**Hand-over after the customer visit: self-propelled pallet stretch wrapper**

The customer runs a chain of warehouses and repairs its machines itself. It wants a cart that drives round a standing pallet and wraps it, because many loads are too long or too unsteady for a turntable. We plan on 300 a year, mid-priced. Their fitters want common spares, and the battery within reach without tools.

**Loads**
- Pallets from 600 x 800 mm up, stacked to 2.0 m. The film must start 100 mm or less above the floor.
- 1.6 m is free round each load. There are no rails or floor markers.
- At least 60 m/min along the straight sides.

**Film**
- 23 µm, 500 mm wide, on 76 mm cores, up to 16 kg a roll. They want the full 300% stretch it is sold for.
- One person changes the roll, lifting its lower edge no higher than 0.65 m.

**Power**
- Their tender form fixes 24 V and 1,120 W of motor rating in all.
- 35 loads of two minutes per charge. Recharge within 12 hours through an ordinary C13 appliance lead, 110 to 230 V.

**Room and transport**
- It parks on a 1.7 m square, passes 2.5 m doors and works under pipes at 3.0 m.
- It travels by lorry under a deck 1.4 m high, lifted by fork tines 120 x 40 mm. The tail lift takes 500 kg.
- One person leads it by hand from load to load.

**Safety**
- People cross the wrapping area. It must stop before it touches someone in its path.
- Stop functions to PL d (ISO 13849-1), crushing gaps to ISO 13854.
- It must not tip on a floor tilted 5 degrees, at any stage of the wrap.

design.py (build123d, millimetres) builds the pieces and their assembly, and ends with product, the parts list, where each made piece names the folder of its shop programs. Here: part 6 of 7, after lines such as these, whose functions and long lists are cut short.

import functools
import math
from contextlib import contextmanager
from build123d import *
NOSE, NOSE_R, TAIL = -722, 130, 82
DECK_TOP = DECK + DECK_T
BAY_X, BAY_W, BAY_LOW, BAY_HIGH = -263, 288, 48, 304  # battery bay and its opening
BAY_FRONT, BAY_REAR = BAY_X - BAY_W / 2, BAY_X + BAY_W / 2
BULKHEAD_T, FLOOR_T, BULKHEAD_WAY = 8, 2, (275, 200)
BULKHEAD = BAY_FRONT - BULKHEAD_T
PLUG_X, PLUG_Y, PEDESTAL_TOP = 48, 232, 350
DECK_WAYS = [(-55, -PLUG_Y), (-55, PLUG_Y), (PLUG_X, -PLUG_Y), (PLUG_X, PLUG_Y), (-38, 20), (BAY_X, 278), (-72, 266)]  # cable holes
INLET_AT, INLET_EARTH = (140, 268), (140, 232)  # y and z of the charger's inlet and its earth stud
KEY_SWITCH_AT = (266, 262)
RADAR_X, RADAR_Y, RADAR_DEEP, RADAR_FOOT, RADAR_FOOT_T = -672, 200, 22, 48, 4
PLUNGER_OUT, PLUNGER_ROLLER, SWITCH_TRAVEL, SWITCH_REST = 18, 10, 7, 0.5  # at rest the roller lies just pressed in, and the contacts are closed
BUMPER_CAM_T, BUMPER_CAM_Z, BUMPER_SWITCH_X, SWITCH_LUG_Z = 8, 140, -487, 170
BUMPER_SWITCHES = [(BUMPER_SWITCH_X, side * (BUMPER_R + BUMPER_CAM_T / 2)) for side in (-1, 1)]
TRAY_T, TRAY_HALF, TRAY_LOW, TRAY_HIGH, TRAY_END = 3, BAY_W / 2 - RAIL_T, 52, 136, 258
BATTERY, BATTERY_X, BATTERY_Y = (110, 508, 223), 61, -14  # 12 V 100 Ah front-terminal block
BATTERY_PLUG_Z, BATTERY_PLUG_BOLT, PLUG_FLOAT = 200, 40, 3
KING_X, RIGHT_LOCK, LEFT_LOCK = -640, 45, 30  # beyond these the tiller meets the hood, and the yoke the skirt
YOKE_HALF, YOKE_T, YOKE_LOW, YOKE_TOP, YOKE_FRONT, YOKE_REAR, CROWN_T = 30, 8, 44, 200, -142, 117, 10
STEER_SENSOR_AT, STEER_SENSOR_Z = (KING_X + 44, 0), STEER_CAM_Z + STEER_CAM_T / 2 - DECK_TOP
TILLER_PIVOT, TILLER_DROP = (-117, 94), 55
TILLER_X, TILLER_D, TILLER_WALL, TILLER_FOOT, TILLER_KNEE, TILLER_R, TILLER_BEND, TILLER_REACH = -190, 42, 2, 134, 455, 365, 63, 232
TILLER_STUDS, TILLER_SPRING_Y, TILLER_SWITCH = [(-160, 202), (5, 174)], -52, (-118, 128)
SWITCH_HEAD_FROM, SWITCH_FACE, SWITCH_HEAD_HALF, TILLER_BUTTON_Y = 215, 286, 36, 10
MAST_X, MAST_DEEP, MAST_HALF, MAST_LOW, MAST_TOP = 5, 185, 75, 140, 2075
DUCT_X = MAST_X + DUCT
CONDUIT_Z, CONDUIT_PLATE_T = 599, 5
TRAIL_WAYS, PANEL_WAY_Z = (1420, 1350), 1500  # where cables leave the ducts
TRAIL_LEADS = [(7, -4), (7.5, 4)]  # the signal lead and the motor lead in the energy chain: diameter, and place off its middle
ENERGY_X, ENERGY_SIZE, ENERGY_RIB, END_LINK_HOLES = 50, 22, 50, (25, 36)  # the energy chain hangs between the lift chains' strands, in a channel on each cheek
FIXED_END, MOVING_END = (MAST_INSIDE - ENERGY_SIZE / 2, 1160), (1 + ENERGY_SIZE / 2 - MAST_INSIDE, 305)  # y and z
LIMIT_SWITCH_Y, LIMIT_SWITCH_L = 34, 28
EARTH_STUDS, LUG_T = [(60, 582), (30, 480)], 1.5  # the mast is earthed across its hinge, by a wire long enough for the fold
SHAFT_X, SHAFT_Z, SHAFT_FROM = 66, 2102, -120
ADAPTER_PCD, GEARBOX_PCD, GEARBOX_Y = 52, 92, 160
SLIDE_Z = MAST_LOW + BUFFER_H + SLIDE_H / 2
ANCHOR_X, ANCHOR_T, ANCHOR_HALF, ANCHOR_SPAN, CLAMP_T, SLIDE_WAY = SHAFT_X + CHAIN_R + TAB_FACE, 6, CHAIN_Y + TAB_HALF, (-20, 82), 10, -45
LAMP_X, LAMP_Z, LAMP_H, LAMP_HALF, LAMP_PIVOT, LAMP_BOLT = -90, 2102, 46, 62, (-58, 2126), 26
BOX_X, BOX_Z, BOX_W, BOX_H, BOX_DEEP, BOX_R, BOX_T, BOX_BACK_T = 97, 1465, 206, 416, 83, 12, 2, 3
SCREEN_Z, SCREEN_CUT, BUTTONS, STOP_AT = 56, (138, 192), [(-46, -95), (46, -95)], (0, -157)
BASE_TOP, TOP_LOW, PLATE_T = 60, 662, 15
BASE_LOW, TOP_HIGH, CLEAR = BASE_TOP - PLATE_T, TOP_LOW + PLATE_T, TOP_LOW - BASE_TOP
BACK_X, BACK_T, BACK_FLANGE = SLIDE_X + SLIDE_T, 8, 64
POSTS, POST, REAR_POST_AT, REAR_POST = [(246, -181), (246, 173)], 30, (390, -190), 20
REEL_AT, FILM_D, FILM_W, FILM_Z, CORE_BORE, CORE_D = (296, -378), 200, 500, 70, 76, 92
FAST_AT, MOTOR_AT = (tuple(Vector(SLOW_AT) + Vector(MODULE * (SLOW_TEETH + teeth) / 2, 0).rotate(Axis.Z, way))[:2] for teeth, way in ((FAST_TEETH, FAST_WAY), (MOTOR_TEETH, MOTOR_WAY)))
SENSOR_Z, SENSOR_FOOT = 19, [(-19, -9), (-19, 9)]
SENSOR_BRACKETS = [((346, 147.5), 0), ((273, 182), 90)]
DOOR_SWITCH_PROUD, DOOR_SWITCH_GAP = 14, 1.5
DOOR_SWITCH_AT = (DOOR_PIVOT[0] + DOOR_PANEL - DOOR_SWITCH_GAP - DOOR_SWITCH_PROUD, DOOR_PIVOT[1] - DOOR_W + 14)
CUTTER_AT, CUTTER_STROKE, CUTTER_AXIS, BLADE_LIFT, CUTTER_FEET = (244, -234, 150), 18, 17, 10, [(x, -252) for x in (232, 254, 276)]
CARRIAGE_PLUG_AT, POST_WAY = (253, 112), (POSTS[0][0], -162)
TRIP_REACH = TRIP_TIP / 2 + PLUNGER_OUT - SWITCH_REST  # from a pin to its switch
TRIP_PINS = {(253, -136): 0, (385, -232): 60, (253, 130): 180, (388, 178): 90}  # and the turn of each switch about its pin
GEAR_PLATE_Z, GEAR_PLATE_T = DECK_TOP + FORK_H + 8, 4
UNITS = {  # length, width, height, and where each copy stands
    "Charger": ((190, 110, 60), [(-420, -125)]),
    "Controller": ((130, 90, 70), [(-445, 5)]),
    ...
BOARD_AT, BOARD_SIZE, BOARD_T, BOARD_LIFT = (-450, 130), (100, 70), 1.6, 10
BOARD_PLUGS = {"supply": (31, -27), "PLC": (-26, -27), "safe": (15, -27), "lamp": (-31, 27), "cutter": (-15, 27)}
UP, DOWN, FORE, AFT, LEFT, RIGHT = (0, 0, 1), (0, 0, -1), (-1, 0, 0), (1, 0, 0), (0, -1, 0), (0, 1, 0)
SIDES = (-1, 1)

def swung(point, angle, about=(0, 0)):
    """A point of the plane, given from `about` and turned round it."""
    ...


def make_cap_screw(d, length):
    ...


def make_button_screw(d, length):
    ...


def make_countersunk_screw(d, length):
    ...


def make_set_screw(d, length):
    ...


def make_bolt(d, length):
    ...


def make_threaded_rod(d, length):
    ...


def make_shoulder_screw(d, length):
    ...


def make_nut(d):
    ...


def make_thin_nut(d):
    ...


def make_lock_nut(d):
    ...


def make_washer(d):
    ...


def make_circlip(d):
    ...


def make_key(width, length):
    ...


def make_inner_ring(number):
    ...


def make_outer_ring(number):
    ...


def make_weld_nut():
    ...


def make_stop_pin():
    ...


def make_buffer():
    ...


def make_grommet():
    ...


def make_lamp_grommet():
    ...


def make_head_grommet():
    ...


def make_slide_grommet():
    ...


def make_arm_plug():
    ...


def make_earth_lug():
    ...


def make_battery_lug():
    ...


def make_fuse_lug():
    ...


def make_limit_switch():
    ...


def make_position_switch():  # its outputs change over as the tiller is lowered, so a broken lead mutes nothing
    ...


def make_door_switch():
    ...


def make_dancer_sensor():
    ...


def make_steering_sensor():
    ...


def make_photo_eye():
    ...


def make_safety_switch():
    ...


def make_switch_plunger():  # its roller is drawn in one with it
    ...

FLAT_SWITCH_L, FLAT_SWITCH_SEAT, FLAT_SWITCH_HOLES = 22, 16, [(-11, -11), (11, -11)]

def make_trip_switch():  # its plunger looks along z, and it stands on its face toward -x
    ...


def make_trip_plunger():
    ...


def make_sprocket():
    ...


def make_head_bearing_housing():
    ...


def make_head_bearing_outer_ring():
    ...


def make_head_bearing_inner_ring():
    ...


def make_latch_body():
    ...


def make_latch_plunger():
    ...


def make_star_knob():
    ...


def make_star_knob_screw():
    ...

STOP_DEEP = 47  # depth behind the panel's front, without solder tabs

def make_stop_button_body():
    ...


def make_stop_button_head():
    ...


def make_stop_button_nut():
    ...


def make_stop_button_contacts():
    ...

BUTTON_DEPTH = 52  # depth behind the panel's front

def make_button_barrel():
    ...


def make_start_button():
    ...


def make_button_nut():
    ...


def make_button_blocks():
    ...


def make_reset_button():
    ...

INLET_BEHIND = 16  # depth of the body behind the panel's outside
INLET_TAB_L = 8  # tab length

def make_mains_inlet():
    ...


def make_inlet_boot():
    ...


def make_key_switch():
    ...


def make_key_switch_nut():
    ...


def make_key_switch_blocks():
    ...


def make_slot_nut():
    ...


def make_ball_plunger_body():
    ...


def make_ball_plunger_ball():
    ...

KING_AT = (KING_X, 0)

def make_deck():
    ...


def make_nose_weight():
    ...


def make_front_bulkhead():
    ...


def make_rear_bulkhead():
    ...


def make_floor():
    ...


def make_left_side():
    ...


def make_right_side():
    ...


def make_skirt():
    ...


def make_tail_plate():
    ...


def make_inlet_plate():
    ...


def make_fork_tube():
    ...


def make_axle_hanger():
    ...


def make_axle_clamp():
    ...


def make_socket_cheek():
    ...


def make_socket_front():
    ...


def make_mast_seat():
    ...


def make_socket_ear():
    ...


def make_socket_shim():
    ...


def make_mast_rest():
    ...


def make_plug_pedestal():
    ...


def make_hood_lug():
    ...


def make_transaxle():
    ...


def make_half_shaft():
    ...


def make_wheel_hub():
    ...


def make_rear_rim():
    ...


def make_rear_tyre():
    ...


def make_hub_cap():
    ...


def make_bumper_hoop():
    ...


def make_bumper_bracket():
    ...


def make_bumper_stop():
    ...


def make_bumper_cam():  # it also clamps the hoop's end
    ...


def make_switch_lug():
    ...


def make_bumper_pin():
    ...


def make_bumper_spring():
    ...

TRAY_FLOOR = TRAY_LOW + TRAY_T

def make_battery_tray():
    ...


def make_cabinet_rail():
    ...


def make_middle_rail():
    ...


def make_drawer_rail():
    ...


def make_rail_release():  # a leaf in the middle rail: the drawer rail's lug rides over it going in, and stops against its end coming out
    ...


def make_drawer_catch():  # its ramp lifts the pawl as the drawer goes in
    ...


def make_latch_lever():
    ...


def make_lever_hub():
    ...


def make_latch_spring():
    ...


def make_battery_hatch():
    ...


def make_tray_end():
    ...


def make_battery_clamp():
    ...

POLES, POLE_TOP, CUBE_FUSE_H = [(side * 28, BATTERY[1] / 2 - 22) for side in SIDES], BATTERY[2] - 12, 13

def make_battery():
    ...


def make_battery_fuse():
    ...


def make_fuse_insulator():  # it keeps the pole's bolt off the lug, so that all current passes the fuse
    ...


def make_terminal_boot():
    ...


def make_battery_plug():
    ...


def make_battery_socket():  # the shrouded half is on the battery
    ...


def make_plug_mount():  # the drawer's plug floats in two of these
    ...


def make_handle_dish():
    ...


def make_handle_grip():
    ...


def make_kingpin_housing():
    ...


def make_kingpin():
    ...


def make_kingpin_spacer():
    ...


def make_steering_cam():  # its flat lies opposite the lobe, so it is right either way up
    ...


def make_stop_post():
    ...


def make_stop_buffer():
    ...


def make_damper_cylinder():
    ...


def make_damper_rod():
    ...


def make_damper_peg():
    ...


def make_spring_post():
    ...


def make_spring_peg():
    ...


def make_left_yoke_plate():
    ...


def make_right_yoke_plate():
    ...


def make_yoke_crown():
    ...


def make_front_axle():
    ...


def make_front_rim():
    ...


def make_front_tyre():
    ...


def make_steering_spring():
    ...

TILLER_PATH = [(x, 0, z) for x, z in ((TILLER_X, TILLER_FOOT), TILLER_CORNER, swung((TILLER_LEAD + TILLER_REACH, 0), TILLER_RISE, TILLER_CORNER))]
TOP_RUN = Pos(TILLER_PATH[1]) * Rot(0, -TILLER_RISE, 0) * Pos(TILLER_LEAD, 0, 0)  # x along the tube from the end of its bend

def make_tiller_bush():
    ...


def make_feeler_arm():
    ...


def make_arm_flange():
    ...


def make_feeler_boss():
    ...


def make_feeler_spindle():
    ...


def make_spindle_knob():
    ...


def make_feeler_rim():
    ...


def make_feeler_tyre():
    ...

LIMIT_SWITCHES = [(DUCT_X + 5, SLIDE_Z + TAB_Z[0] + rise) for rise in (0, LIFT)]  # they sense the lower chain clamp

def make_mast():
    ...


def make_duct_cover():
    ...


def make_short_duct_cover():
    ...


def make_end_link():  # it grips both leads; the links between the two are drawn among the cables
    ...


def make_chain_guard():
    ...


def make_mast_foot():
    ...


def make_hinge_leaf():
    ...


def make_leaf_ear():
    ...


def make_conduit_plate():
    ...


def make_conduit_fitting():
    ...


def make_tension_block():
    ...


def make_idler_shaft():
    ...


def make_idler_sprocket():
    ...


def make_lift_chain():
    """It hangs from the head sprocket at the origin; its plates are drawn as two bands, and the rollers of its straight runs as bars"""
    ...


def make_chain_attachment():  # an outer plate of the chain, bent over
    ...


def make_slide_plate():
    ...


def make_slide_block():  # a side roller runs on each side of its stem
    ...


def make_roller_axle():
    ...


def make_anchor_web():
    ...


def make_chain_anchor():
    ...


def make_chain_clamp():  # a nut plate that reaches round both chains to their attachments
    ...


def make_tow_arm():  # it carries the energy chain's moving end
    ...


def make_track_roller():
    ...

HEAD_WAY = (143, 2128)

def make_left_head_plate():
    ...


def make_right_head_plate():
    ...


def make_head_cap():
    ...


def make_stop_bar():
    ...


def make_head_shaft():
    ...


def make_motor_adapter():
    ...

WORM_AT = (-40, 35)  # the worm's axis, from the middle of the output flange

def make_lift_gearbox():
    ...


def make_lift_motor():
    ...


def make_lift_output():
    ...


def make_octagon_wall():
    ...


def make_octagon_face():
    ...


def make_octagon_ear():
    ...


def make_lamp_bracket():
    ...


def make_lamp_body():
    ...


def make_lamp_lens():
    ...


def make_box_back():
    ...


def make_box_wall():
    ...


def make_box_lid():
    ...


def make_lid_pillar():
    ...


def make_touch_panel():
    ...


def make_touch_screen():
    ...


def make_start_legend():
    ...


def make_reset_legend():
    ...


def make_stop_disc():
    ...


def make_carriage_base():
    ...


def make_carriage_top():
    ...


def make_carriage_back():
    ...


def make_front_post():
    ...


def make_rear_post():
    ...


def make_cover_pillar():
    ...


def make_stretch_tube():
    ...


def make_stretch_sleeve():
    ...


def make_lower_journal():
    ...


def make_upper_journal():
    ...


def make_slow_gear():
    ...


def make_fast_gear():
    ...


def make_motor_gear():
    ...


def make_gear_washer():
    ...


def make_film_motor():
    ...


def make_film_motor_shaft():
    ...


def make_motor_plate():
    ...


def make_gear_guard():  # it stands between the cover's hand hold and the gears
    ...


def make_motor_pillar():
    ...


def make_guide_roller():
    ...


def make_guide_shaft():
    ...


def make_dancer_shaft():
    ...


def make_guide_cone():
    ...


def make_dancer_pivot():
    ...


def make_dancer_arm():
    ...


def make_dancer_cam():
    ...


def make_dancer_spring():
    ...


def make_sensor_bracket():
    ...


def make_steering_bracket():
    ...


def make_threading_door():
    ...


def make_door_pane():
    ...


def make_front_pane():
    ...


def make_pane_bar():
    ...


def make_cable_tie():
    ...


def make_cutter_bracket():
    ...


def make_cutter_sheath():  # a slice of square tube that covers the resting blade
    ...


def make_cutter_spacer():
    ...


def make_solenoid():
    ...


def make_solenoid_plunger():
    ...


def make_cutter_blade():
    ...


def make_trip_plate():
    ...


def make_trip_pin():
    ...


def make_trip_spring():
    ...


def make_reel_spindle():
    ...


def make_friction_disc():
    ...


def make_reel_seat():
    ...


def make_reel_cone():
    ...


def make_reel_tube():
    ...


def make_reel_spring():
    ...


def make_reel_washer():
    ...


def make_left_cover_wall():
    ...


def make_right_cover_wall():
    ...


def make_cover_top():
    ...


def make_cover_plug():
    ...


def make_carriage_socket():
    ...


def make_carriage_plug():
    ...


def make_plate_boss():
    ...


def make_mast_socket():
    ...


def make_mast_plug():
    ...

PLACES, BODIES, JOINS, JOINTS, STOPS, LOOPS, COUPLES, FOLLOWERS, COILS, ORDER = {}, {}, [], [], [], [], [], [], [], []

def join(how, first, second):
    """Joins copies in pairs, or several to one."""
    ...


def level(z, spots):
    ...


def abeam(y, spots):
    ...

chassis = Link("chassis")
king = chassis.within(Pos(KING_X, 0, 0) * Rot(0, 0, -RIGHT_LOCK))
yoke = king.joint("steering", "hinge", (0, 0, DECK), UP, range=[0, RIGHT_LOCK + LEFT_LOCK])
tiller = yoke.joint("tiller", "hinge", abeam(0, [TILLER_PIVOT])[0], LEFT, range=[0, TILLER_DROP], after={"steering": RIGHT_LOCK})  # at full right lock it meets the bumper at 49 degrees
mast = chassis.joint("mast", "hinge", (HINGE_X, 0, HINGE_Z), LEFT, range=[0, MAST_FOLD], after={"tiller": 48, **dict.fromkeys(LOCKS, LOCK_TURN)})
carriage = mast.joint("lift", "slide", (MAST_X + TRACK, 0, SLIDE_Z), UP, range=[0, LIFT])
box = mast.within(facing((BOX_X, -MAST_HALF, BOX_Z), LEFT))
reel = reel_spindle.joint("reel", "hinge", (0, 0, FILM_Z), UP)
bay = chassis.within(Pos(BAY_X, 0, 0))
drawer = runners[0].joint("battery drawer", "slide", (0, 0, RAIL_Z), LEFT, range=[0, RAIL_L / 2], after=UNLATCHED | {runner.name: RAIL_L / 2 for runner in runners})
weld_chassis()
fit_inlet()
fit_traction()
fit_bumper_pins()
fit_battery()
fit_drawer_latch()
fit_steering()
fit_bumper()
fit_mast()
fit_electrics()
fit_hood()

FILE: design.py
join("rests", reel.mount(["Film core", "Film roll"], [(0, 0, FILM_Z)], UP, FILM_W)[:1], ["Reel seat-1"])


# ---------------------------------------------------------------- Cables

CABLES = []


def cable(d, colour, way):
    """Lays a cable along corners, which it rounds at three diameters or more."""
    points = [corner[1] for corner in way]
    runs = [b - a for a, b in zip(points, points[1:])]
    wanted = [0] + [max(3.2 * d, *corner[2], 0) * max(math.tan(math.radians(a.get_angle(b) / 2)), 0.2) for corner, a, b in zip(way[1:], runs, runs[1:])] + [0]
    through = []
    for k, run in enumerate(runs):
        along, share = run.normalized(), min(1, run.length / max(wanted[k] + wanted[k + 1], 1))
        for link, point in ((way[k][0], points[k] + along * wanted[k] * share), (way[k + 1][0], points[k + 1] - along * wanted[k + 1] * share)):
            if not through or (point - Vector(through[-1][1])).length > 1:
                through.append([link, [round(c, 1) for c in point], [round(c, 3) for c in along]])
    CABLES.append({"d": d, "finish": f"{colour} rubber", "through": through})


def terminal(name, along, copy=0):
    """A place on the plug of a unit, or on one of the board's two rows of plugs."""
    floor = GEAR_PLATE_Z + GEAR_PLATE_T
    if name == "Board":
        return (BOARD_AT[0] + BOARD_PLUGS[along][0], BOARD_AT[1] + BOARD_PLUGS[along][1], floor + BOARD_LIFT + BOARD_T)
    (_, _, high), spots = UNITS[name]
    return (spots[copy][0] + along, spots[copy][1], floor + high)


def down_to(z, *place):
    end = terminal(*place)
    return chassis.via((*end[:2], z), end)


def wire_supply():
    y, low, plug_y, plug_z = BATTERY_Y + POLES[0][1], TRAY_FLOOR + POLE_TOP + 5, TRAY_END + 14, BATTERY_PLUG_Z + 20
    cable(8, "black", drawer.via(*[(side * (BATTERY_X - 48), y, low) for side in SIDES]))
    for side, colour, onward in ((-1, "red", chassis.via((-280, 244, 452)) + down_to(452, "Main fuse", 20)), (1, "black", chassis.via((-240, 205, 470)) + down_to(470, "Traction driver", -54))):
        post, socket, z = side * (BATTERY_X + POLES[1][0]), BAY_X + side * 5, low + CUBE_FUSE_H * (side < 0)
        cable(8, colour, drawer.via((post, y + 27, z), (post, plug_y, z), (side * 25, plug_y, z), (side * 25, plug_y, plug_z)))
        cable(8, colour, chassis.via((socket, 290, plug_z), (socket, 279, 345)) + onward)
    for d, colour, z, start, end in [
        (8, "red", 478, ("Main fuse", -22), ("Contactor", -14, 0)),
        (8, "red", 478, ("Contactor", 14, 0), ("Contactor", -14, 1)),
        (8, "red", 484, ("Contactor", 14, 1), ("Traction driver", -30)),
        (6, "red", 472, ("Contactor", 6, 1), ("Motor fuses", 0)),
        (5, "red", 440, ("Main fuse", -12), ("Supply fuses", 22)),
        (3, "black", 448, ("Traction driver", -46), ("Converter", 16)),
        (4, "red", 496, ("Charger", 60), ("Supply fuses", -4)),
        (4, "black", 460, ("Charger", 68), ("Traction driver", -40)),
        (5, "red", 480, ("Motor fuses", -20), ("Motor driver", -42, 0)),
        (5, "red", 440, ("Motor fuses", 20), ("Motor driver", -42, 1)),
        (5, "black", 470, ("Traction driver", -16), ("Motor driver", -30, 0)),
        (5, "black", 456, ("Traction driver", -6), ("Motor driver", -30, 1)),
        (5, "grey", 472, ("Converter", -22), ("Controller", 46)),
        (4, "grey", 462, ("Converter", -12), ("Board", "supply")),
        (4, "grey", 474, ("Converter", 4), ("Safety relay", -28)),
        (8, "grey", 484, ("Terminal strip", 22), ("Safety relay", -40)),
        (3.5, "grey", 456, ("Charger", 50), ("Terminal strip", -22)),
        (5, "grey", 500, ("Safety relay", 14), ("Contactor", 0, 0)),
        (5, "grey", 493, ("Safety relay", 4), ("Contactor", -3, 1)),
        (4, "grey", 486, ("Safety relay", -6), ("Board", "safe")),
        (4, "grey", 486, ("Safety relay", -18), ("Controller", 40)),
        (4, "grey", 476, ("Safety relay", 30), ("Traction driver", 32)),
        (4, "grey", 476, ("Safety relay", 40), ("Motor driver", 14, 0)),
        (4, "grey", 482, ("Safety relay", 22), ("Motor driver", 14, 1)),
        (5, "grey", 472, ("Controller", 0), ("Board", "PLC")),
        (4, "grey", 490, ("Controller", 34), ("Traction driver", 20)),
        (4, "grey", 480, ("Controller", 26), ("Motor driver", -10, 0)),
        (4, "grey", 502, ("Controller", 18), ("Motor driver", -10, 1)),
    ]:
        cable(d, colour, down_to(z, *start)[::-1] + down_to(z, *end))
    x, y = DECK_WAYS[6]
    for side, z, end in ((-1, 432, ("Supply fuses", 10)), (1, 456, ("Converter", 22))):
        block = (y, KEY_SWITCH_AT[1] + side * 14)
        cable(3, "red", chassis.via((TAIL - BUTTON_DEPTH - 2, *block), (x + 3 * side, *block), (x + 3 * side, y, 405), (-110, 215, z)) + down_to(z, *end))
    (x, y), tabs = DECK_WAYS[4], TAIL - INLET_BEHIND - INLET_TAB_L
    cable(7, "black", chassis.via((tabs, *INLET_AT), (x, *INLET_AT), (x, y + 7, INLET_AT[1]), (x, y + 7, 400), (-70, y + 7, 440), (-100, -60, 492)) + down_to(492, "Charger", -60))
    cable(3, "green", chassis.via((tabs, INLET_AT[0], INLET_AT[1] + 2), (25, INLET_AT[0], INLET_AT[1] + 4), (25, 100, 260), (76, 100, INLET_EARTH[1]), (76, INLET_EARTH[0] - 15, INLET_EARTH[1])))
    cable(11, "black", chassis.via((x, y - 5, 220), (x, y - 5, 472)) + down_to(472, "Traction driver", 48))


def wire_sensors():
    (x, y), (way_y, way_z) = DECK_WAYS[5], BULKHEAD_WAY
    tail, wall = BUMPER_CAM_Z + PLUNGER_OUT - SWITCH_REST + 40, BULKHEAD - 14
    for side, spot in zip(SIDES, BUMPER_SWITCHES):
        off, over = 2 * side, tail + 18
        back = [(*spot, tail), (*spot, over), (wall - 26 * (side > 0), spot[1], over)]
        through_bay = [(wall, way_y, way_z + off), (BAY_FRONT + 15 - off, way_y, way_z + off), (BAY_FRONT + 15 - off, y - 7, 296 + off), (x - off, y - 7, 296 + off), (x - off, y - 7, 345)]
        cable(3.5, "grey", chassis.via(*back, *through_bay, (x + 10 - off, 225, 385), (x + 10 - off, 160, 452)) + down_to(452, "Terminal strip", 10 - off))
    for side, along in zip(SIDES, (-57, -52)):
        lead = abeam(side * (RADAR_Y - 25), [(RADAR_X + RADAR_DEEP / 2, 400), (RADAR_X + 40, 400), (RADAR_X + 40, 474)])
        cable(4, "grey", chassis.via(*lead) + down_to(474, "Safety relay", along))
    x, z = STEER_SENSOR_AT[0] + 24, DECK_TOP + STEER_SENSOR_Z
    cable(3.5, "grey", chassis.via((x, 0, z), (x + 16, 0, z), (x + 16, 0, 490)) + down_to(490, "Safety relay", -47))
    kingpin = yoke.via((0, 2, 112)) + chassis.via((*swung((0, 2), -RIGHT_LOCK, KING_AT), 478))
    stem = tiller.within(TOP_RUN).via((SWITCH_FACE - 16, TILLER_BUTTON_Y, 0), (268, 0, 17), (240, 0, 17), (200, 10, 0), (160, 10, 0), (60, 0, 0)) + tiller.via((*TILLER_PATH[1], TILLER_R), (TILLER_X, 0, 112))
    cable(4, "grey", stem + yoke.via((TILLER_PIVOT[0], -8, 112)) + kingpin + down_to(478, "Safety relay", -23))
    for colour, z in (("red", 2), ("black", -2)):
        cable(1.5, colour, tiller.within(TOP_RUN).via(*[(SWITCH_FACE - 14, side * (TILLER_BUTTON_Y - 5.6), z) for side in SIDES]))
    x, z = TILLER_SWITCH
    cable(3.5, "grey", yoke.via((x, YOKE_HALF - 0.5 - LIMIT_SWITCH_L, z), (x, -14, z), (0, -2, z)) + chassis.via((*swung((0, -2), -RIGHT_LOCK, KING_AT), 484)) + down_to(484, "Safety relay", -33))


DUCT_Y = MAST_HALF - 10


def conduit(side, across=0, outward=0):
    """From a mast plug to its duct; a cable inside lies a little off the middle."""
    foot, z = (PLUG_X + across, side * (PLUG_Y + outward)), CONDUIT_Z + outward
    rise, reach = (525, 165) if side < 0 else (480, 130)
    return chassis.via((*foot, PEDESTAL_TOP + 92), (*foot, rise, 80)) + mast.via((DUCT_X + across, side * reach, z, 80), (DUCT_X + across, side * DUCT_Y, z))


def wire_mast():
    for side in SIDES:
        cable(28, "#1c2c3c", conduit(side)[:-1] + mast.via((DUCT_X, side * (MAST_HALF + 10), CONDUIT_Z)))
    for d, side, (across, off), z, end in (
        (8, -1, (0, -5), 476, ("Controller", -12)),
        (4, -1, (4, 4), 468, ("Board", "lamp")),
        (5, -1, (-4, 4), 460, ("Terminal strip", -4)),
        (9, 1, (0, -5), 476, ("Motor driver", 36, 1)),
        (9, 1, (0, 5), 486, ("Motor driver", 36, 0)),
        (4, 1, (8, 0), 496, ("Controller", 10)),
        (3, 1, (-7, 7), 466, ("Board", "cutter")),
        (4, 1, (-8, 0), 466, ("Terminal strip", 2)),
    ):
        x, y, low = DECK_WAYS[0][0] + across, side * (PLUG_Y + off), 270 + across
        cable(d, "grey", chassis.via((PLUG_X - across, y, PEDESTAL_TOP), (PLUG_X - across, y, low), (x, y, low), (x, y, z - 20), (-85, side * 170, z)) + down_to(z, *end))
    (x0, z0), (x1, z1) = EARTH_STUDS
    cable(5, "#20c060", mast.via((x0, -82.4, z0 - 15), (x0 + 6, -85, 545, 40)) + chassis.via((101, -88.5, 512, 40), (101, -88.5, z1 - 55, 35), (x1, -88.5, z1 - 55, 35), (x1, -87.2, z1 - 15)))
    back, way = BOX_DEEP + BOX_T, PANEL_WAY_Z - BOX_Z
    cable(8, "grey", conduit(-1, -4.5) + box.via(*[(DUCT_X - 4.5 - BOX_X, way, z) for z in (DUCT_Y - MAST_HALF, back - 30)]))
    split = (DUCT_X + 2.5 - BOX_X, -50, 12)  # the three buttons have a cable of their own, which fans out here
    cable(5, "grey", conduit(-1, 2.5) + box.via((split[0], way + 12, DUCT_Y - MAST_HALF), (split[0], way + 12, 24), (split[0], -20, 24), split))
    for (x, y), deep, across in zip(BUTTONS + [STOP_AT, STOP_AT], (BUTTON_DEPTH, BUTTON_DEPTH, STOP_DEEP, STOP_DEEP), (4, 4, 4, -4)):
        for side in SIDES:
            z = split[2] + 2 * side
            cable(2, "blue", box.via((x + across, y + side * 14, back - deep), (x + across, y + side * 14, z), split))
    x, z = DUCT_X + 7.5, LAMP_PIVOT[1]
    cable(4, "black", conduit(-1, x - DUCT_X) + mast.via((x, -DUCT_Y, 2060), (x, -52, z), (20, -52, z), (20, 0, z), (-17, 0, z), (-17, 0, z + 36), (LAMP_X + 22, 0, z + 64), (LAMP_X + 22, 0, z + 2)))
    (x, z), motor = HEAD_WAY, (GEARBOX_Y + WORM_AT[1], SHAFT_Z - 112)
    lane = abeam(DUCT_Y, [(DUCT_X + 7.3, 700), (DUCT_X + 7.3, 1800), (DUCT_X - 6.5, 1900), (DUCT_X - 6.5, 1990), (DUCT_X + 5, 2075)])  # round the upper limit switch
    cable(9, "black", conduit(1, 7.3, -3) + mast.via(*lane, (DUCT_X + 2, 53, z), (x, 42, z), (x, motor[0], z), (x, *motor), (SHAFT_X + WORM_AT[0] + 45, *motor)))
    for (x, z), outward in zip(LIMIT_SWITCHES, (-7.5, 7.5)):
        lane = abeam(MAST_HALF - 3, [(DUCT_X + 1, CONDUIT_Z + outward), (DUCT_X + 1, z - 5 * outward), (x, z)])
        cable(3, "grey", conduit(1, 1, outward)[:-1] + mast.via(*lane, (x, LIMIT_SWITCH_Y + LIMIT_SWITCH_L, z)))


def energy_loop(x):
    reach = (FIXED_END[0] - MOVING_END[0]) / 2
    return mast.via((x, *FIXED_END)) + carriage.via(*[(x, y, MOVING_END[1] - reach, reach) for y, _ in (FIXED_END, MOVING_END)], (x, *MOVING_END))


def wire_lift():
    """The carriage's two leads, side by side: up the right duct, into the mast, down through the energy chain and out through the slide to their plug."""
    cable(ENERGY_SIZE, "black", energy_loop(MAST_X + ENERGY_X))
    (y, z), out, plug = MOVING_END, SLIDE_Z + SLIDE_WAY, TOP_LOW - 30
    plug_x, plug_y, flat = *CARRIAGE_PLUG_AT, BACK_X + BACK_T + 6  # they cross behind the wrap roller, well below the film's way over the cones
    for (d, off), way in zip(TRAIL_LEADS, TRAIL_WAYS):
        x, skew = MAST_X + ENERGY_X + off, 0.75 * off  # where the way is narrow, they lie aslant
        in_duct = [(DUCT_X - 4.5 + skew, DUCT_Y + 2 - skew, way - 70), (DUCT_X - 2, DUCT_Y + 1, way + 7)]
        in_mast = [(DUCT_X - 14 + off, -3, high) for high in (way + 7, min(TRAIL_WAYS) - 45)] + [(x, FIXED_END[0], FIXED_END[1] + 70)]
        over_anchor = [(x, y, z + 52 - off), (126.5 - skew, y - 1 - skew, z + 52 - off), (126.5 - skew, y - 1 - skew, z + 6 - skew), (128 - off, 0, out + 46 - off), (128 - off, 0, out - off)]
        up_the_back = [(240 + off, 0, out - off), (224 + off, -36 - off, out + 90), (flat, -36 - off, out + 180 + off / 2), (flat, 44 - off, out + 260 + off / 2), (flat, 44 - off, plug - 87),
                       (plug_x, plug_y - 62 - off, plug + off), (plug_x, plug_y - 28, plug + off)]
        cable(d, "black", conduit(1, 0.9 * off - 4.8, -2) + mast.via(*in_duct, *in_mast) + energy_loop(x) + carriage.via(*over_anchor, *up_the_back))


def trip_lead(k, off):
    """A lead at the back of a trip switch, and its first corner."""
    spot, turn = list(TRIP_PINS.items())[k]
    return level(BASE_TOP + 3, [swung((off, TRIP_REACH + FLAT_SWITCH_L + run), turn, spot) for run in (0, 11)])


def wire_carriage():
    (x, y), top = CARRIAGE_PLUG_AT, TOP_HIGH + 15
    sensor_z, ((dancer_x, dancer_y), _), ((eye_x, eye_y), _) = TOP_HIGH + SENSOR_Z, *SENSOR_BRACKETS
    post = [[(POST_WAY[0] + 14 + off, POST_WAY[1] + 14 + out, 740)] + [(POST_WAY[0] + off, POSTS[0][1] + POST / 2 + out, z) for z in (740, low)]
            for off, out, low in ((2.1, 2.3, CUTTER_AT[2]), (-2.1, 2.3, BASE_TOP + 3), (0, 6, BASE_TOP + 3))]
    door_x, door_y = DOOR_SWITCH_AT[0] + DOOR_SWITCH_PROUD - LIMIT_SWITCH_L, DOOR_SWITCH_AT[1]
    coil = level(CUTTER_AT[2], [(CUTTER_AT[0] + 28, post[0][-1][1]), (CUTTER_AT[0] + 21, CUTTER_AT[1] + 32)])
    for d, (i, k), z, corners in (
        (9, (0, 0), 820, [(290, MOTOR_AT[1], 820), (MOTOR_AT[0] - 43, MOTOR_AT[1], 820)]),
        (3, (5, 5), 760, [(300, dancer_y, 760), (300, dancer_y, sensor_z), (dancer_x - 22.5, dancer_y, sensor_z)]),
        (3, (0, 7), 752, [(eye_x, 136, 752), (eye_x, 136, sensor_z), (eye_x, eye_y - 28, sensor_z)]),
        (4, (7, 0), 746, post[2] + abeam(door_y, [(door_x - 36, BASE_TOP + 3), (door_x - 18, BASE_TOP + SENSOR_Z), (door_x, BASE_TOP + SENSOR_Z)])),
        (4, (2.1, -7), 740, post[0] + coil),
        (4, (-2.1, -7), 740, post[1] + level(BASE_TOP + 3, [(275, post[1][-1][1]), (275, -212), (309, -225)]) + trip_lead(1, -9)[::-1]),
    ):
        cable(d, "grey", carriage.via((x + i, y + k, top), (x + i, y + k, z), *corners))
    for start, between, end in (((1, 3), [(310, -219), (280, -208), (279, -76.5)], (0, 9)), ((0, 3), [(276, -74), (276, 76)], (2, -3)), ((2, -9), [(290, 76)], (3, 3))):  # the trip switches lie in series
        cable(4, "grey", carriage.via(*trip_lead(*start), *level(BASE_TOP + 3, between), *trip_lead(*end)[::-1]))


wire_supply()
wire_sensors()
wire_mast()
wire_lift()
wire_carriage()


if __name__ == "__main__":
    assembly = Compound(children=[
        *[place * make_deck() for place in PLACES["Deck"]],  # Deck
        *[place * make_front_bulkhead() for place in PLACES["Front bulkhead"]],  # Front bulkhead
        *[place * make_rear_bulkhead() for place in PLACES["Rear bulkhead"]],  # Rear bulkhead
        *[place * make_axle_hanger() for place in PLACES["Axle hanger"]],  # Axle hanger
        *[place * make_socket_front() for place in PLACES["Socket front"]],  # Socket front
        *[place * make_socket_cheek() for place in PLACES["Socket cheek"]],  # Socket cheek
        *[place * make_mast_seat() for place in PLACES["Mast seat"]],  # Mast seat
        *[place * make_socket_ear() for place in PLACES["Socket ear"]],  # Socket ear
        *[place * make_floor() for place in PLACES["Floor"]],  # Floor
        *[place * make_tail_plate() for place in PLACES["Tail plate"]],  # Tail plate
        *[place * make_inlet_plate() for place in PLACES["Inlet plate"]],  # Inlet plate
        *[place * make_left_side() for place in PLACES["Left side"]],  # Left side
        *[place * make_right_side() for place in PLACES["Right side"]],  # Right side
        *[place * make_skirt() for place in PLACES["Skirt"]],  # Skirt
        *[place * make_fork_tube() for place in PLACES["Fork tube"]],  # Fork tube
        *[place * make_plate_boss() for place in PLACES["Plate boss"]],  # Plate boss
        *[place * make_hood_lug() for place in PLACES["Hood lug"]],  # Hood lug
        *[place * make_weld_nut() for place in PLACES["Weld nut"]],  # Weld nut
        *[place * make_plug_pedestal() for place in PLACES["Plug pedestal"]],  # Plug pedestal
        *[place * make_mast_rest() for place in PLACES["Mast rest"]],  # Mast rest
        *[place * make_stop_post() for place in PLACES["Stop post"]],  # Stop post
        *[place * make_spring_post() for place in PLACES["Spring post"]],  # Spring post
        *[place * make_switch_lug() for place in PLACES["Switch lug"]],  # Switch lug
        *[place * make_stop_buffer() for place in PLACES["Stop buffer"]],  # Stop buffer
        *[place * make_grommet() for place in PLACES["Grommet"]],  # Grommet
        *[place * make_buffer() for place in PLACES["Buffer"]],  # Buffer
        *[place * make_socket_shim() for place in PLACES["Socket shim"]],  # Socket shim
        *[place * make_nose_weight() for place in PLACES["Nose weight"]],  # Nose weight
        *[place * make_cap_screw(8, 55) for place in PLACES["Cap screw M8x55"]],  # Cap screw M8x55
        *[place * make_button_screw(4, 12) for place in PLACES["Button screw M4x12"]],  # Button screw M4x12
        *[place * make_earth_lug() for place in PLACES["Earth lug"]],  # Earth lug
        *[place * make_lock_nut(4) for place in PLACES["Lock nut M4"]],  # Lock nut M4
        *[place * make_key_switch() for place in PLACES["Key switch"]],  # Key switch
        *[place * make_key_switch_nut() for place in PLACES["Key switch nut"]],  # Key switch nut
        *[place * make_key_switch_blocks() for place in PLACES["Key switch blocks"]],  # Key switch blocks
        *[place * make_mains_inlet() for place in PLACES["Mains inlet"]],  # Mains inlet
        *[place * make_inlet_boot() for place in PLACES["Inlet boot"]],  # Inlet boot
        *[place * make_countersunk_screw(3, 8) for place in PLACES["Countersunk screw M3x8"]],  # Countersunk screw M3x8
        *[place * make_transaxle() for place in PLACES["Transaxle"]],  # Transaxle
        *[place * make_half_shaft() for place in PLACES["Half shaft"]],  # Half shaft
        *[place * make_axle_clamp() for place in PLACES["Axle clamp"]],  # Axle clamp
        *[place * make_cap_screw(8, 40) for place in PLACES["Cap screw M8x40"]],  # Cap screw M8x40
        *[place * make_cap_screw(8, 25) for place in PLACES["Cap screw M8x25"]],  # Cap screw M8x25
        *[place * make_key(6, 28) for place in PLACES["Key 6x28"]],  # Key 6x28
        *[place * make_wheel_hub() for place in PLACES["Wheel hub"]],  # Wheel hub
        *[place * make_washer(16) for place in PLACES["Washer M16"]],  # Washer M16
        *[place * make_lock_nut(16) for place in PLACES["Lock nut M16"]],  # Lock nut M16
        *[place * make_rear_rim() for place in PLACES["Rear rim"]],  # Rear rim
        *[place * make_rear_tyre() for place in PLACES["Rear tyre"]],  # Rear tyre
        *[place * make_cap_screw(6, 25) for place in PLACES["Cap screw M6x25"]],  # Cap screw M6x25
        *[place * make_hub_cap() for place in PLACES["Hub cap"]],  # Hub cap
        *[place * make_bumper_pin() for place in PLACES["Bumper pin"]],  # Bumper pin
        *[place * make_countersunk_screw(8, 25) for place in PLACES["Countersunk screw M8x25"]],  # Countersunk screw M8x25
        *[place * make_cabinet_rail() for place in PLACES["Cabinet rail"]],  # Cabinet rail
        *[place * make_middle_rail() for place in PLACES["Middle rail"]],  # Middle rail
        *[place * make_rail_release() for place in PLACES["Rail release"]],  # Rail release
        *[place * make_button_screw(5, 10) for place in PLACES["Button screw M5x10"]],  # Button screw M5x10
        *[place * make_plug_mount() for place in PLACES["Plug mount"]],  # Plug mount
        *[place * make_battery_plug() for place in PLACES["Battery plug"]],  # Battery plug
        *[place * make_shoulder_screw(8, 10) for place in PLACES["Shoulder screw 8x10"]],  # Shoulder screw 8x10
        *[place * make_battery_tray() for place in PLACES["Battery tray"]],  # Battery tray
        *[place * make_battery_hatch() for place in PLACES["Battery hatch"]],  # Battery hatch
        *[place * make_tray_end() for place in PLACES["Tray end"]],  # Tray end
        *[place * make_drawer_catch() for place in PLACES["Drawer catch"]],  # Drawer catch
        *[place * make_drawer_rail() for place in PLACES["Drawer rail"]],  # Drawer rail
        *[place * make_button_screw(5, 8) for place in PLACES["Button screw M5x8"]],  # Button screw M5x8
        *[place * make_handle_dish() for place in PLACES["Handle dish"]],  # Handle dish
        *[place * make_handle_grip() for place in PLACES["Handle grip"]],  # Handle grip
        *[place * make_button_screw(4, 8) for place in PLACES["Button screw M4x8"]],  # Button screw M4x8
        *[place * make_battery_socket() for place in PLACES["Battery socket"]],  # Battery socket
        *[place * make_button_screw(6, 12) for place in PLACES["Button screw M6x12"]],  # Button screw M6x12
        *[place * make_threaded_rod(6, 240) for place in PLACES["Threaded rod M6x240"]],  # Threaded rod M6x240
        *[place * make_battery() for place in PLACES["Battery"]],  # Battery
        *[place * make_battery_clamp() for place in PLACES["Battery clamp"]],  # Battery clamp
        *[place * make_lock_nut(6) for place in PLACES["Lock nut M6"]],  # Lock nut M6
        *[place * make_battery_fuse() for place in PLACES["Battery fuse"]],  # Battery fuse
        *[place * make_fuse_lug() for place in PLACES["Fuse lug"]],  # Fuse lug
        *[place * make_fuse_insulator() for place in PLACES["Fuse insulator"]],  # Fuse insulator
        *[place * make_washer(8) for place in PLACES["Washer M8"]],  # Washer M8
        *[place * make_bolt(8, 30) for place in PLACES["Bolt M8x30"]],  # Bolt M8x30
        *[place * make_terminal_boot() for place in PLACES["Terminal boot"]],  # Terminal boot
        *[place * make_battery_lug() for place in PLACES["Battery lug"]],  # Battery lug
        *[place * make_bolt(8, 12) for place in PLACES["Bolt M8x12"]],  # Bolt M8x12
        *[place * make_latch_lever() for place in PLACES["Latch lever"]],  # Latch lever
        *[place * make_lever_hub() for place in PLACES["Lever hub"]],  # Lever hub
        *[place * make_bolt(6, 20) for place in PLACES["Bolt M6x20"]],  # Bolt M6x20
        *[place * make_nut(6) for place in PLACES["Nut M6"]],  # Nut M6
        *[place * make_shoulder_screw(10, 16) for place in PLACES["Shoulder screw 10x16"]],  # Shoulder screw 10x16
        *[place * make_stop_pin() for place in PLACES["Stop pin"]],  # Stop pin
        *[place * make_bolt(6, 35) for place in PLACES["Bolt M6x35"]],  # Bolt M6x35
        *[place * make_latch_spring() for place in PLACES["Latch spring"]],  # Latch spring
        *[place * make_yoke_crown() for place in PLACES["Yoke crown"]],  # Yoke crown
        *[place * make_kingpin() for place in PLACES["Kingpin"]],  # Kingpin
        *[place * make_left_yoke_plate() for place in PLACES["Left yoke plate"]],  # Left yoke plate
        *[place * make_right_yoke_plate() for place in PLACES["Right yoke plate"]],  # Right yoke plate
        *[place * make_spring_peg() for place in PLACES["Spring peg"]],  # Spring peg
        *[place * make_damper_peg() for place in PLACES["Damper peg"]],  # Damper peg
        *[place * make_front_axle() for place in PLACES["Front axle"]],  # Front axle
        *[place * make_tiller_bush() for place in PLACES["Tiller bush"]],  # Tiller bush
        *[place * make_front_rim() for place in PLACES["Front rim"]],  # Front rim
        *[place * make_front_tyre() for place in PLACES["Front tyre"]],  # Front tyre
        *[place * make_circlip(20) for place in PLACES["Circlip 20"]],  # Circlip 20
        *[place * make_position_switch() for place in PLACES["Position switch"]],  # Position switch
        *[place * make_thin_nut(12) for place in PLACES["Thin nut M12x1"]],  # Thin nut M12x1
        *[place * make_kingpin_housing() for place in PLACES["Kingpin housing"]],  # Kingpin housing
        *[place * make_kingpin_spacer() for place in PLACES["Kingpin spacer"]],  # Kingpin spacer
        *[place * make_damper_cylinder() for place in PLACES["Damper cylinder"]],  # Damper cylinder
        *[place * make_damper_rod() for place in PLACES["Damper rod"]],  # Damper rod
        *[place * make_inner_ring(6205) for place in PLACES["Inner ring 6205"]],  # Inner ring 6205
        *[place * make_outer_ring(6205) for place in PLACES["Outer ring 6205"]],  # Outer ring 6205
        *[place * make_thin_nut(20) for place in PLACES["Thin nut M20x1.5"]],  # Thin nut M20x1.5
        *[place * make_steering_cam() for place in PLACES["Steering cam"]],  # Steering cam
        *[place * make_cap_screw(8, 20) for place in PLACES["Cap screw M8x20"]],  # Cap screw M8x20
        *[place * make_steering_bracket() for place in PLACES["Steering bracket"]],  # Steering bracket
        *[place * make_cap_screw(4, 12) for place in PLACES["Cap screw M4x12"]],  # Cap screw M4x12
        *[place * make_steering_sensor() for place in PLACES["Steering sensor"]],  # Steering sensor
        *[place * make_steering_spring() for place in PLACES["Steering spring"]],  # Steering spring
        *[place * make_bumper_spring() for place in PLACES["Bumper spring"]],  # Bumper spring
        *[place * make_bumper_hoop() for place in PLACES["Bumper hoop"]],  # Bumper hoop
        *[place * make_bumper_bracket() for place in PLACES["Bumper bracket"]],  # Bumper bracket
        *[place * make_bumper_cam() for place in PLACES["Bumper cam"]],  # Bumper cam

        *[place * make_button_screw(6, 30) for place in PLACES["Button screw M6x30"]],  # Button screw M6x30
        *[place * make_bumper_stop() for place in PLACES["Bumper stop"]],  # Bumper stop
        *[place * make_cap_screw(6, 20) for place in PLACES["Cap screw M6x20"]],  # Cap screw M6x20
        *[place * make_switch_plunger() for place in PLACES["Switch plunger"]],  # Switch plunger
        *[place * make_safety_switch() for place in PLACES["Safety switch"]],  # Safety switch
        *[place * make_feeler_arm() for place in PLACES["Feeler arm"]],  # Feeler arm
        *[place * make_arm_flange() for place in PLACES["Arm flange"]],  # Arm flange
        *[place * make_feeler_boss() for place in PLACES["Feeler boss"]],  # Feeler boss
        *[place * make_arm_plug() for place in PLACES["Arm plug"]],  # Arm plug
        *[place * make_bolt(8, 16) for place in PLACES["Bolt M8x16"]],  # Bolt M8x16
        *[place * make_feeler_spindle() for place in PLACES["Feeler spindle"]],  # Feeler spindle
        *[place * make_feeler_rim() for place in PLACES["Feeler rim"]],  # Feeler rim
        *[place * make_feeler_tyre() for place in PLACES["Feeler tyre"]],  # Feeler tyre
        *[place * make_spindle_knob() for place in PLACES["Spindle knob"]],  # Spindle knob
        *[place * make_star_knob() for place in PLACES["Star knob"]],  # Star knob
        *[place * make_star_knob_screw() for place in PLACES["Star knob screw"]],  # Star knob screw
        *[place * make_mast() for place in PLACES["Mast"]],  # Mast
        *[place * make_limit_switch() for place in PLACES["Limit switch"]],  # Limit switch
        *[place * make_short_duct_cover() for place in PLACES["Short duct cover"]],  # Short duct cover
        *[place * make_tension_block() for place in PLACES["Tension block"]],  # Tension block
        *[place * make_idler_shaft() for place in PLACES["Idler shaft"]],  # Idler shaft
        *[place * make_idler_sprocket() for place in PLACES["Idler sprocket"]],  # Idler sprocket
        *[place * make_circlip(16) for place in PLACES["Circlip 16"]],  # Circlip 16
        *[place * make_mast_foot() for place in PLACES["Mast foot"]],  # Mast foot
        *[place * make_set_screw(8, 40) for place in PLACES["Set screw M8x40"]],  # Set screw M8x40
        *[place * make_bolt(8, 40) for place in PLACES["Bolt M8x40"]],  # Bolt M8x40
        *[place * make_nut(8) for place in PLACES["Nut M8"]],  # Nut M8
        *[place * make_slide_plate() for place in PLACES["Slide plate"]],  # Slide plate
        *[place * make_anchor_web() for place in PLACES["Anchor web"]],  # Anchor web
        *[place * make_slide_block() for place in PLACES["Slide block"]],  # Slide block
        *[place * make_chain_anchor() for place in PLACES["Chain anchor"]],  # Chain anchor
        *[place * make_tow_arm() for place in PLACES["Tow arm"]],  # Tow arm
        *[place * make_slide_grommet() for place in PLACES["Slide grommet"]],  # Slide grommet
        *[place * make_end_link() for place in PLACES["End link"]],  # End link
        *[place * make_chain_clamp() for place in PLACES["Chain clamp"]],  # Chain clamp
        *[place * make_roller_axle() for place in PLACES["Roller axle"]],  # Roller axle
        *[place * make_track_roller() for place in PLACES["Track roller"]],  # Track roller
        *[place * make_circlip(10) for place in PLACES["Circlip 10"]],  # Circlip 10
        *[place * make_washer(6) for place in PLACES["Washer M6"]],  # Washer M6
        *[place * make_shoulder_screw(10, 10) for place in PLACES["Shoulder screw 10x10"]],  # Shoulder screw 10x10
        *[place * make_button_screw(5, 25) for place in PLACES["Button screw M5x25"]],  # Button screw M5x25
        *[place * make_slot_nut() for place in PLACES["Slot nut"]],  # Slot nut
        *[place * make_lift_gearbox() for place in PLACES["Lift gearbox"]],  # Lift gearbox
        *[place * make_lift_motor() for place in PLACES["Lift motor"]],  # Lift motor
        *[place * make_lift_output() for place in PLACES["Lift output"]],  # Lift output
        *[place * make_motor_adapter() for place in PLACES["Motor adapter"]],  # Motor adapter
        *[place * make_right_head_plate() for place in PLACES["Right head plate"]],  # Right head plate
        *[place * make_head_grommet() for place in PLACES["Head grommet"]],  # Head grommet
        *[place * make_head_shaft() for place in PLACES["Head shaft"]],  # Head shaft
        *[place * make_key(8, 80) for place in PLACES["Key 8x80"]],  # Key 8x80
        *[place * make_key(6, 50) for place in PLACES["Key 6x50"]],  # Key 6x50
        *[place * make_sprocket() for place in PLACES["Sprocket"]],  # Sprocket
        *[place * make_set_screw(6, 12) for place in PLACES["Set screw M6x12"]],  # Set screw M6x12
        *[place * make_cap_screw(8, 18) for place in PLACES["Cap screw M8x18"]],  # Cap screw M8x18
        *[place * make_lift_chain() for place in PLACES["Lift chain"]],  # Lift chain
        *[place * make_chain_attachment() for place in PLACES["Chain attachment"]],  # Chain attachment
        *[place * make_button_screw(4, 16) for place in PLACES["Button screw M4x16"]],  # Button screw M4x16
        *[place * make_chain_guard() for place in PLACES["Chain guard"]],  # Chain guard
        *[place * make_stop_bar() for place in PLACES["Stop bar"]],  # Stop bar
        *[place * make_left_head_plate() for place in PLACES["Left head plate"]],  # Left head plate
        *[place * make_head_bearing_inner_ring() for place in PLACES["Head bearing inner ring"]],  # Head bearing inner ring
        *[place * make_head_bearing_housing() for place in PLACES["Head bearing housing"]],  # Head bearing housing
        *[place * make_head_bearing_outer_ring() for place in PLACES["Head bearing outer ring"]],  # Head bearing outer ring
        *[place * make_set_screw(6, 6) for place in PLACES["Set screw M6x6"]],  # Set screw M6x6
        *[place * make_bolt(14, 35) for place in PLACES["Bolt M14x35"]],  # Bolt M14x35
        *[place * make_nut(14) for place in PLACES["Nut M14"]],  # Nut M14
        *[place * make_head_cap() for place in PLACES["Head cap"]],  # Head cap
        *[place * make_cap_screw(8, 16) for place in PLACES["Cap screw M8x16"]],  # Cap screw M8x16
        *[place * make_hinge_leaf() for place in PLACES["Hinge leaf"]],  # Hinge leaf
        *[place * make_leaf_ear() for place in PLACES["Leaf ear"]],  # Leaf ear
        *[place * make_duct_cover() for place in PLACES["Duct cover"]],  # Duct cover
        *[place * make_conduit_plate() for place in PLACES["Conduit plate"]],  # Conduit plate
        *[place * make_conduit_fitting() for place in PLACES["Conduit fitting"]],  # Conduit fitting
        *[place * make_button_screw(8, 18) for place in PLACES["Button screw M8x18"]],  # Button screw M8x18
        *[place * make_button_screw(4, 6) for place in PLACES["Button screw M4x6"]],  # Button screw M4x6
        *[place * make_mast_socket() for place in PLACES["Mast socket"]],  # Mast socket
        *[place * make_mast_plug() for place in PLACES["Mast plug"]],  # Mast plug
        *[place * make_cap_screw(4, 8) for place in PLACES["Cap screw M4x8"]],  # Cap screw M4x8
        *[place * make_octagon_face() for place in PLACES["Octagon face"]],  # Octagon face
        *[place * make_octagon_wall() for place in PLACES["Octagon wall"]],  # Octagon wall
        *[place * make_octagon_ear() for place in PLACES["Octagon ear"]],  # Octagon ear
        *[place * make_lamp_bracket() for place in PLACES["Lamp bracket"]],  # Lamp bracket
        *[place * make_lamp_grommet() for place in PLACES["Lamp grommet"]],  # Lamp grommet
        *[place * make_lamp_body() for place in PLACES["Lamp body"]],  # Lamp body
        *[place * make_lamp_lens() for place in PLACES["Lamp lens"]],  # Lamp lens
        *[place * make_cap_screw(8, 14) for place in PLACES["Cap screw M8x14"]],  # Cap screw M8x14
        *[place * make_box_back() for place in PLACES["Box back"]],  # Box back
        *[place * make_box_wall() for place in PLACES["Box wall"]],  # Box wall
        *[place * make_lid_pillar() for place in PLACES["Lid pillar"]],  # Lid pillar
        *[place * make_countersunk_screw(4, 10) for place in PLACES["Countersunk screw M4x10"]],  # Countersunk screw M4x10
        *[place * make_box_lid() for place in PLACES["Box lid"]],  # Box lid
        *[place * make_touch_panel() for place in PLACES["Touch panel"]],  # Touch panel
        *[place * make_touch_screen() for place in PLACES["Touch screen"]],  # Touch screen
        *[place * make_start_legend() for place in PLACES["Start legend"]],  # Start legend
        *[place * make_reset_legend() for place in PLACES["Reset legend"]],  # Reset legend
        *[place * make_button_barrel() for place in PLACES["Button barrel"]],  # Button barrel
        *[place * make_start_button() for place in PLACES["Start button"]],  # Start button
        *[place * make_button_nut() for place in PLACES["Button nut"]],  # Button nut
        *[place * make_button_blocks() for place in PLACES["Button blocks"]],  # Button blocks
        *[place * make_reset_button() for place in PLACES["Reset button"]],  # Reset button
        *[place * make_stop_disc() for place in PLACES["Stop disc"]],  # Stop disc
        *[place * make_stop_button_body() for place in PLACES["Stop button body"]],  # Stop button body
        *[place * make_stop_button_head() for place in PLACES["Stop button head"]],  # Stop button head
        *[place * make_stop_button_nut() for place in PLACES["Stop button nut"]],  # Stop button nut
        *[place * make_stop_button_contacts() for place in PLACES["Stop button contacts"]],  # Stop button contacts
        *[place * make_carriage_base() for place in PLACES["Carriage base"]],  # Carriage base
        *[place * make_trip_plunger() for place in PLACES["Trip plunger"]],  # Trip plunger
        *[place * make_trip_switch() for place in PLACES["Trip switch"]],  # Trip switch
        *[place * make_cap_screw(4, 25) for place in PLACES["Cap screw M4x25"]],  # Cap screw M4x25
        *[place * make_trip_pin() for place in PLACES["Trip pin"]],  # Trip pin
        *[place * make_solenoid() for place in PLACES["Solenoid"]],  # Solenoid
        *[place * make_solenoid_plunger() for place in PLACES["Solenoid plunger"]],  # Solenoid plunger
        *[place * make_cutter_spacer() for place in PLACES["Cutter spacer"]],  # Cutter spacer
        *[place * make_cutter_blade() for place in PLACES["Cutter blade"]],  # Cutter blade
        *[place * make_cap_screw(3, 14) for place in PLACES["Cap screw M3x14"]],  # Cap screw M3x14
        *[place * make_cutter_bracket() for place in PLACES["Cutter bracket"]],  # Cutter bracket
        *[place * make_cutter_sheath() for place in PLACES["Cutter sheath"]],  # Cutter sheath
        *[place * make_button_screw(5, 12) for place in PLACES["Button screw M5x12"]],  # Button screw M5x12
        *[place * make_front_post() for place in PLACES["Front post"]],  # Front post
        *[place * make_rear_post() for place in PLACES["Rear post"]],  # Rear post
        *[place * make_guide_roller() for place in PLACES["Guide roller"]],  # Guide roller
        *[place * make_inner_ring(6201) for place in PLACES["Inner ring 6201"]],  # Inner ring 6201
        *[place * make_outer_ring(6201) for place in PLACES["Outer ring 6201"]],  # Outer ring 6201
        *[place * make_guide_shaft() for place in PLACES["Guide shaft"]],  # Guide shaft
        *[place * make_circlip(12) for place in PLACES["Circlip 12"]],  # Circlip 12
        *[place * make_guide_cone() for place in PLACES["Guide cone"]],  # Guide cone
        *[place * make_carriage_back() for place in PLACES["Carriage back"]],  # Carriage back
        *[place * make_front_pane() for place in PLACES["Front pane"]],  # Front pane
        *[place * make_pane_bar() for place in PLACES["Pane bar"]],  # Pane bar
        *[place * make_button_screw(4, 30) for place in PLACES["Button screw M4x30"]],  # Button screw M4x30
        *[place * make_countersunk_screw(8, 30) for place in PLACES["Countersunk screw M8x30"]],  # Countersunk screw M8x30
        *[place * make_countersunk_screw(6, 25) for place in PLACES["Countersunk screw M6x25"]],  # Countersunk screw M6x25
        *[place * make_stretch_tube() for place in PLACES["Stretch tube"]],  # Stretch tube
        *[place * make_lower_journal() for place in PLACES["Lower journal"]],  # Lower journal
        *[place * make_upper_journal() for place in PLACES["Upper journal"]],  # Upper journal
        *[place * make_stretch_sleeve() for place in PLACES["Stretch sleeve"]],  # Stretch sleeve
        *[place * make_inner_ring(6203) for place in PLACES["Inner ring 6203"]],  # Inner ring 6203
        *[place * make_outer_ring(6203) for place in PLACES["Outer ring 6203"]],  # Outer ring 6203
        *[place * make_dancer_pivot() for place in PLACES["Dancer pivot"]],  # Dancer pivot
        *[place * make_dancer_arm() for place in PLACES["Dancer arm"]],  # Dancer arm
        *[place * make_dancer_shaft() for place in PLACES["Dancer shaft"]],  # Dancer shaft
        *[place * make_countersunk_screw(6, 16) for place in PLACES["Countersunk screw M6x16"]],  # Countersunk screw M6x16
        *[place * make_carriage_top() for place in PLACES["Carriage top"]],  # Carriage top
        *[place * make_cover_pillar() for place in PLACES["Cover pillar"]],  # Cover pillar
        *[place * make_carriage_socket() for place in PLACES["Carriage socket"]],  # Carriage socket
        *[place * make_carriage_plug() for place in PLACES["Carriage plug"]],  # Carriage plug
        *[place * make_door_switch() for place in PLACES["Door switch"]],  # Door switch
        *[place * make_cable_tie() for place in PLACES["Cable tie"]],  # Cable tie
        *[place * make_dancer_cam() for place in PLACES["Dancer cam"]],  # Dancer cam
        *[place * make_cap_screw(4, 40) for place in PLACES["Cap screw M4x40"]],  # Cap screw M4x40
        *[place * make_bolt(8, 60) for place in PLACES["Bolt M8x60"]],  # Bolt M8x60
        *[place * make_dancer_spring() for place in PLACES["Dancer spring"]],  # Dancer spring
        *[place * make_sensor_bracket() for place in PLACES["Sensor bracket"]],  # Sensor bracket
        *[place * make_dancer_sensor() for place in PLACES["Dancer sensor"]],  # Dancer sensor
        *[place * make_photo_eye() for place in PLACES["Photo eye"]],  # Photo eye
        *[place * make_key(5, 16) for place in PLACES["Key 5x16"]],  # Key 5x16
        *[place * make_slow_gear() for place in PLACES["Slow gear"]],  # Slow gear
        *[place * make_gear_washer() for place in PLACES["Gear washer"]],  # Gear washer
        *[place * make_cap_screw(5, 12) for place in PLACES["Cap screw M5x12"]],  # Cap screw M5x12
        *[place * make_fast_gear() for place in PLACES["Fast gear"]],  # Fast gear
        *[place * make_motor_pillar() for place in PLACES["Motor pillar"]],  # Motor pillar
        *[place * make_film_motor() for place in PLACES["Film motor"]],  # Film motor
        *[place * make_film_motor_shaft() for place in PLACES["Film motor shaft"]],  # Film motor shaft
        *[place * make_motor_plate() for place in PLACES["Motor plate"]],  # Motor plate
        *[place * make_cap_screw(6, 16) for place in PLACES["Cap screw M6x16"]],  # Cap screw M6x16
        *[place * make_motor_gear() for place in PLACES["Motor gear"]],  # Motor gear
        *[place * make_cap_screw(6, 65) for place in PLACES["Cap screw M6x65"]],  # Cap screw M6x65
        *[place * make_gear_guard() for place in PLACES["Gear guard"]],  # Gear guard
        *[place * make_reel_spindle() for place in PLACES["Reel spindle"]],  # Reel spindle
        *[place * make_countersunk_screw(10, 30) for place in PLACES["Countersunk screw M10x30"]],  # Countersunk screw M10x30
        *[place * make_friction_disc() for place in PLACES["Friction disc"]],  # Friction disc
        *[place * make_reel_tube() for place in PLACES["Reel tube"]],  # Reel tube
        *[place * make_reel_seat() for place in PLACES["Reel seat"]],  # Reel seat
        *[place * make_reel_cone() for place in PLACES["Reel cone"]],  # Reel cone
        *[place * make_ball_plunger_body() for place in PLACES["Ball plunger body"]],  # Ball plunger body
        *[place * make_ball_plunger_ball() for place in PLACES["Ball plunger ball"]],  # Ball plunger ball
        *[place * make_inner_ring(6005) for place in PLACES["Inner ring 6005"]],  # Inner ring 6005
        *[place * make_outer_ring(6005) for place in PLACES["Outer ring 6005"]],  # Outer ring 6005
        *[place * make_reel_spring() for place in PLACES["Reel spring"]],  # Reel spring
        *[place * make_reel_washer() for place in PLACES["Reel washer"]],  # Reel washer
        *[place * make_cap_screw(10, 20) for place in PLACES["Cap screw M10x20"]],  # Cap screw M10x20
        *[place * make_trip_spring() for place in PLACES["Trip spring"]],  # Trip spring
        *[place * make_trip_plate() for place in PLACES["Trip plate"]],  # Trip plate
        *[place * make_washer(10) for place in PLACES["Washer M10"]],  # Washer M10
        *[place * make_threading_door() for place in PLACES["Threading door"]],  # Threading door
        *[place * make_door_pane() for place in PLACES["Door pane"]],  # Door pane
        *[place * make_latch_body() for place in PLACES["Latch body"]],  # Latch body
        *[place * make_latch_plunger() for place in PLACES["Latch plunger"]],  # Latch plunger
        *[place * make_thin_nut(12) for place in PLACES["Thin nut M12x1.5"]],  # Thin nut M12x1.5
        *[place * make_cover_top() for place in PLACES["Cover top"]],  # Cover top
        *[place * make_left_cover_wall() for place in PLACES["Left cover wall"]],  # Left cover wall
        *[place * make_right_cover_wall() for place in PLACES["Right cover wall"]],  # Right cover wall
        *[place * make_cover_plug() for place in PLACES["Cover plug"]],  # Cover plug
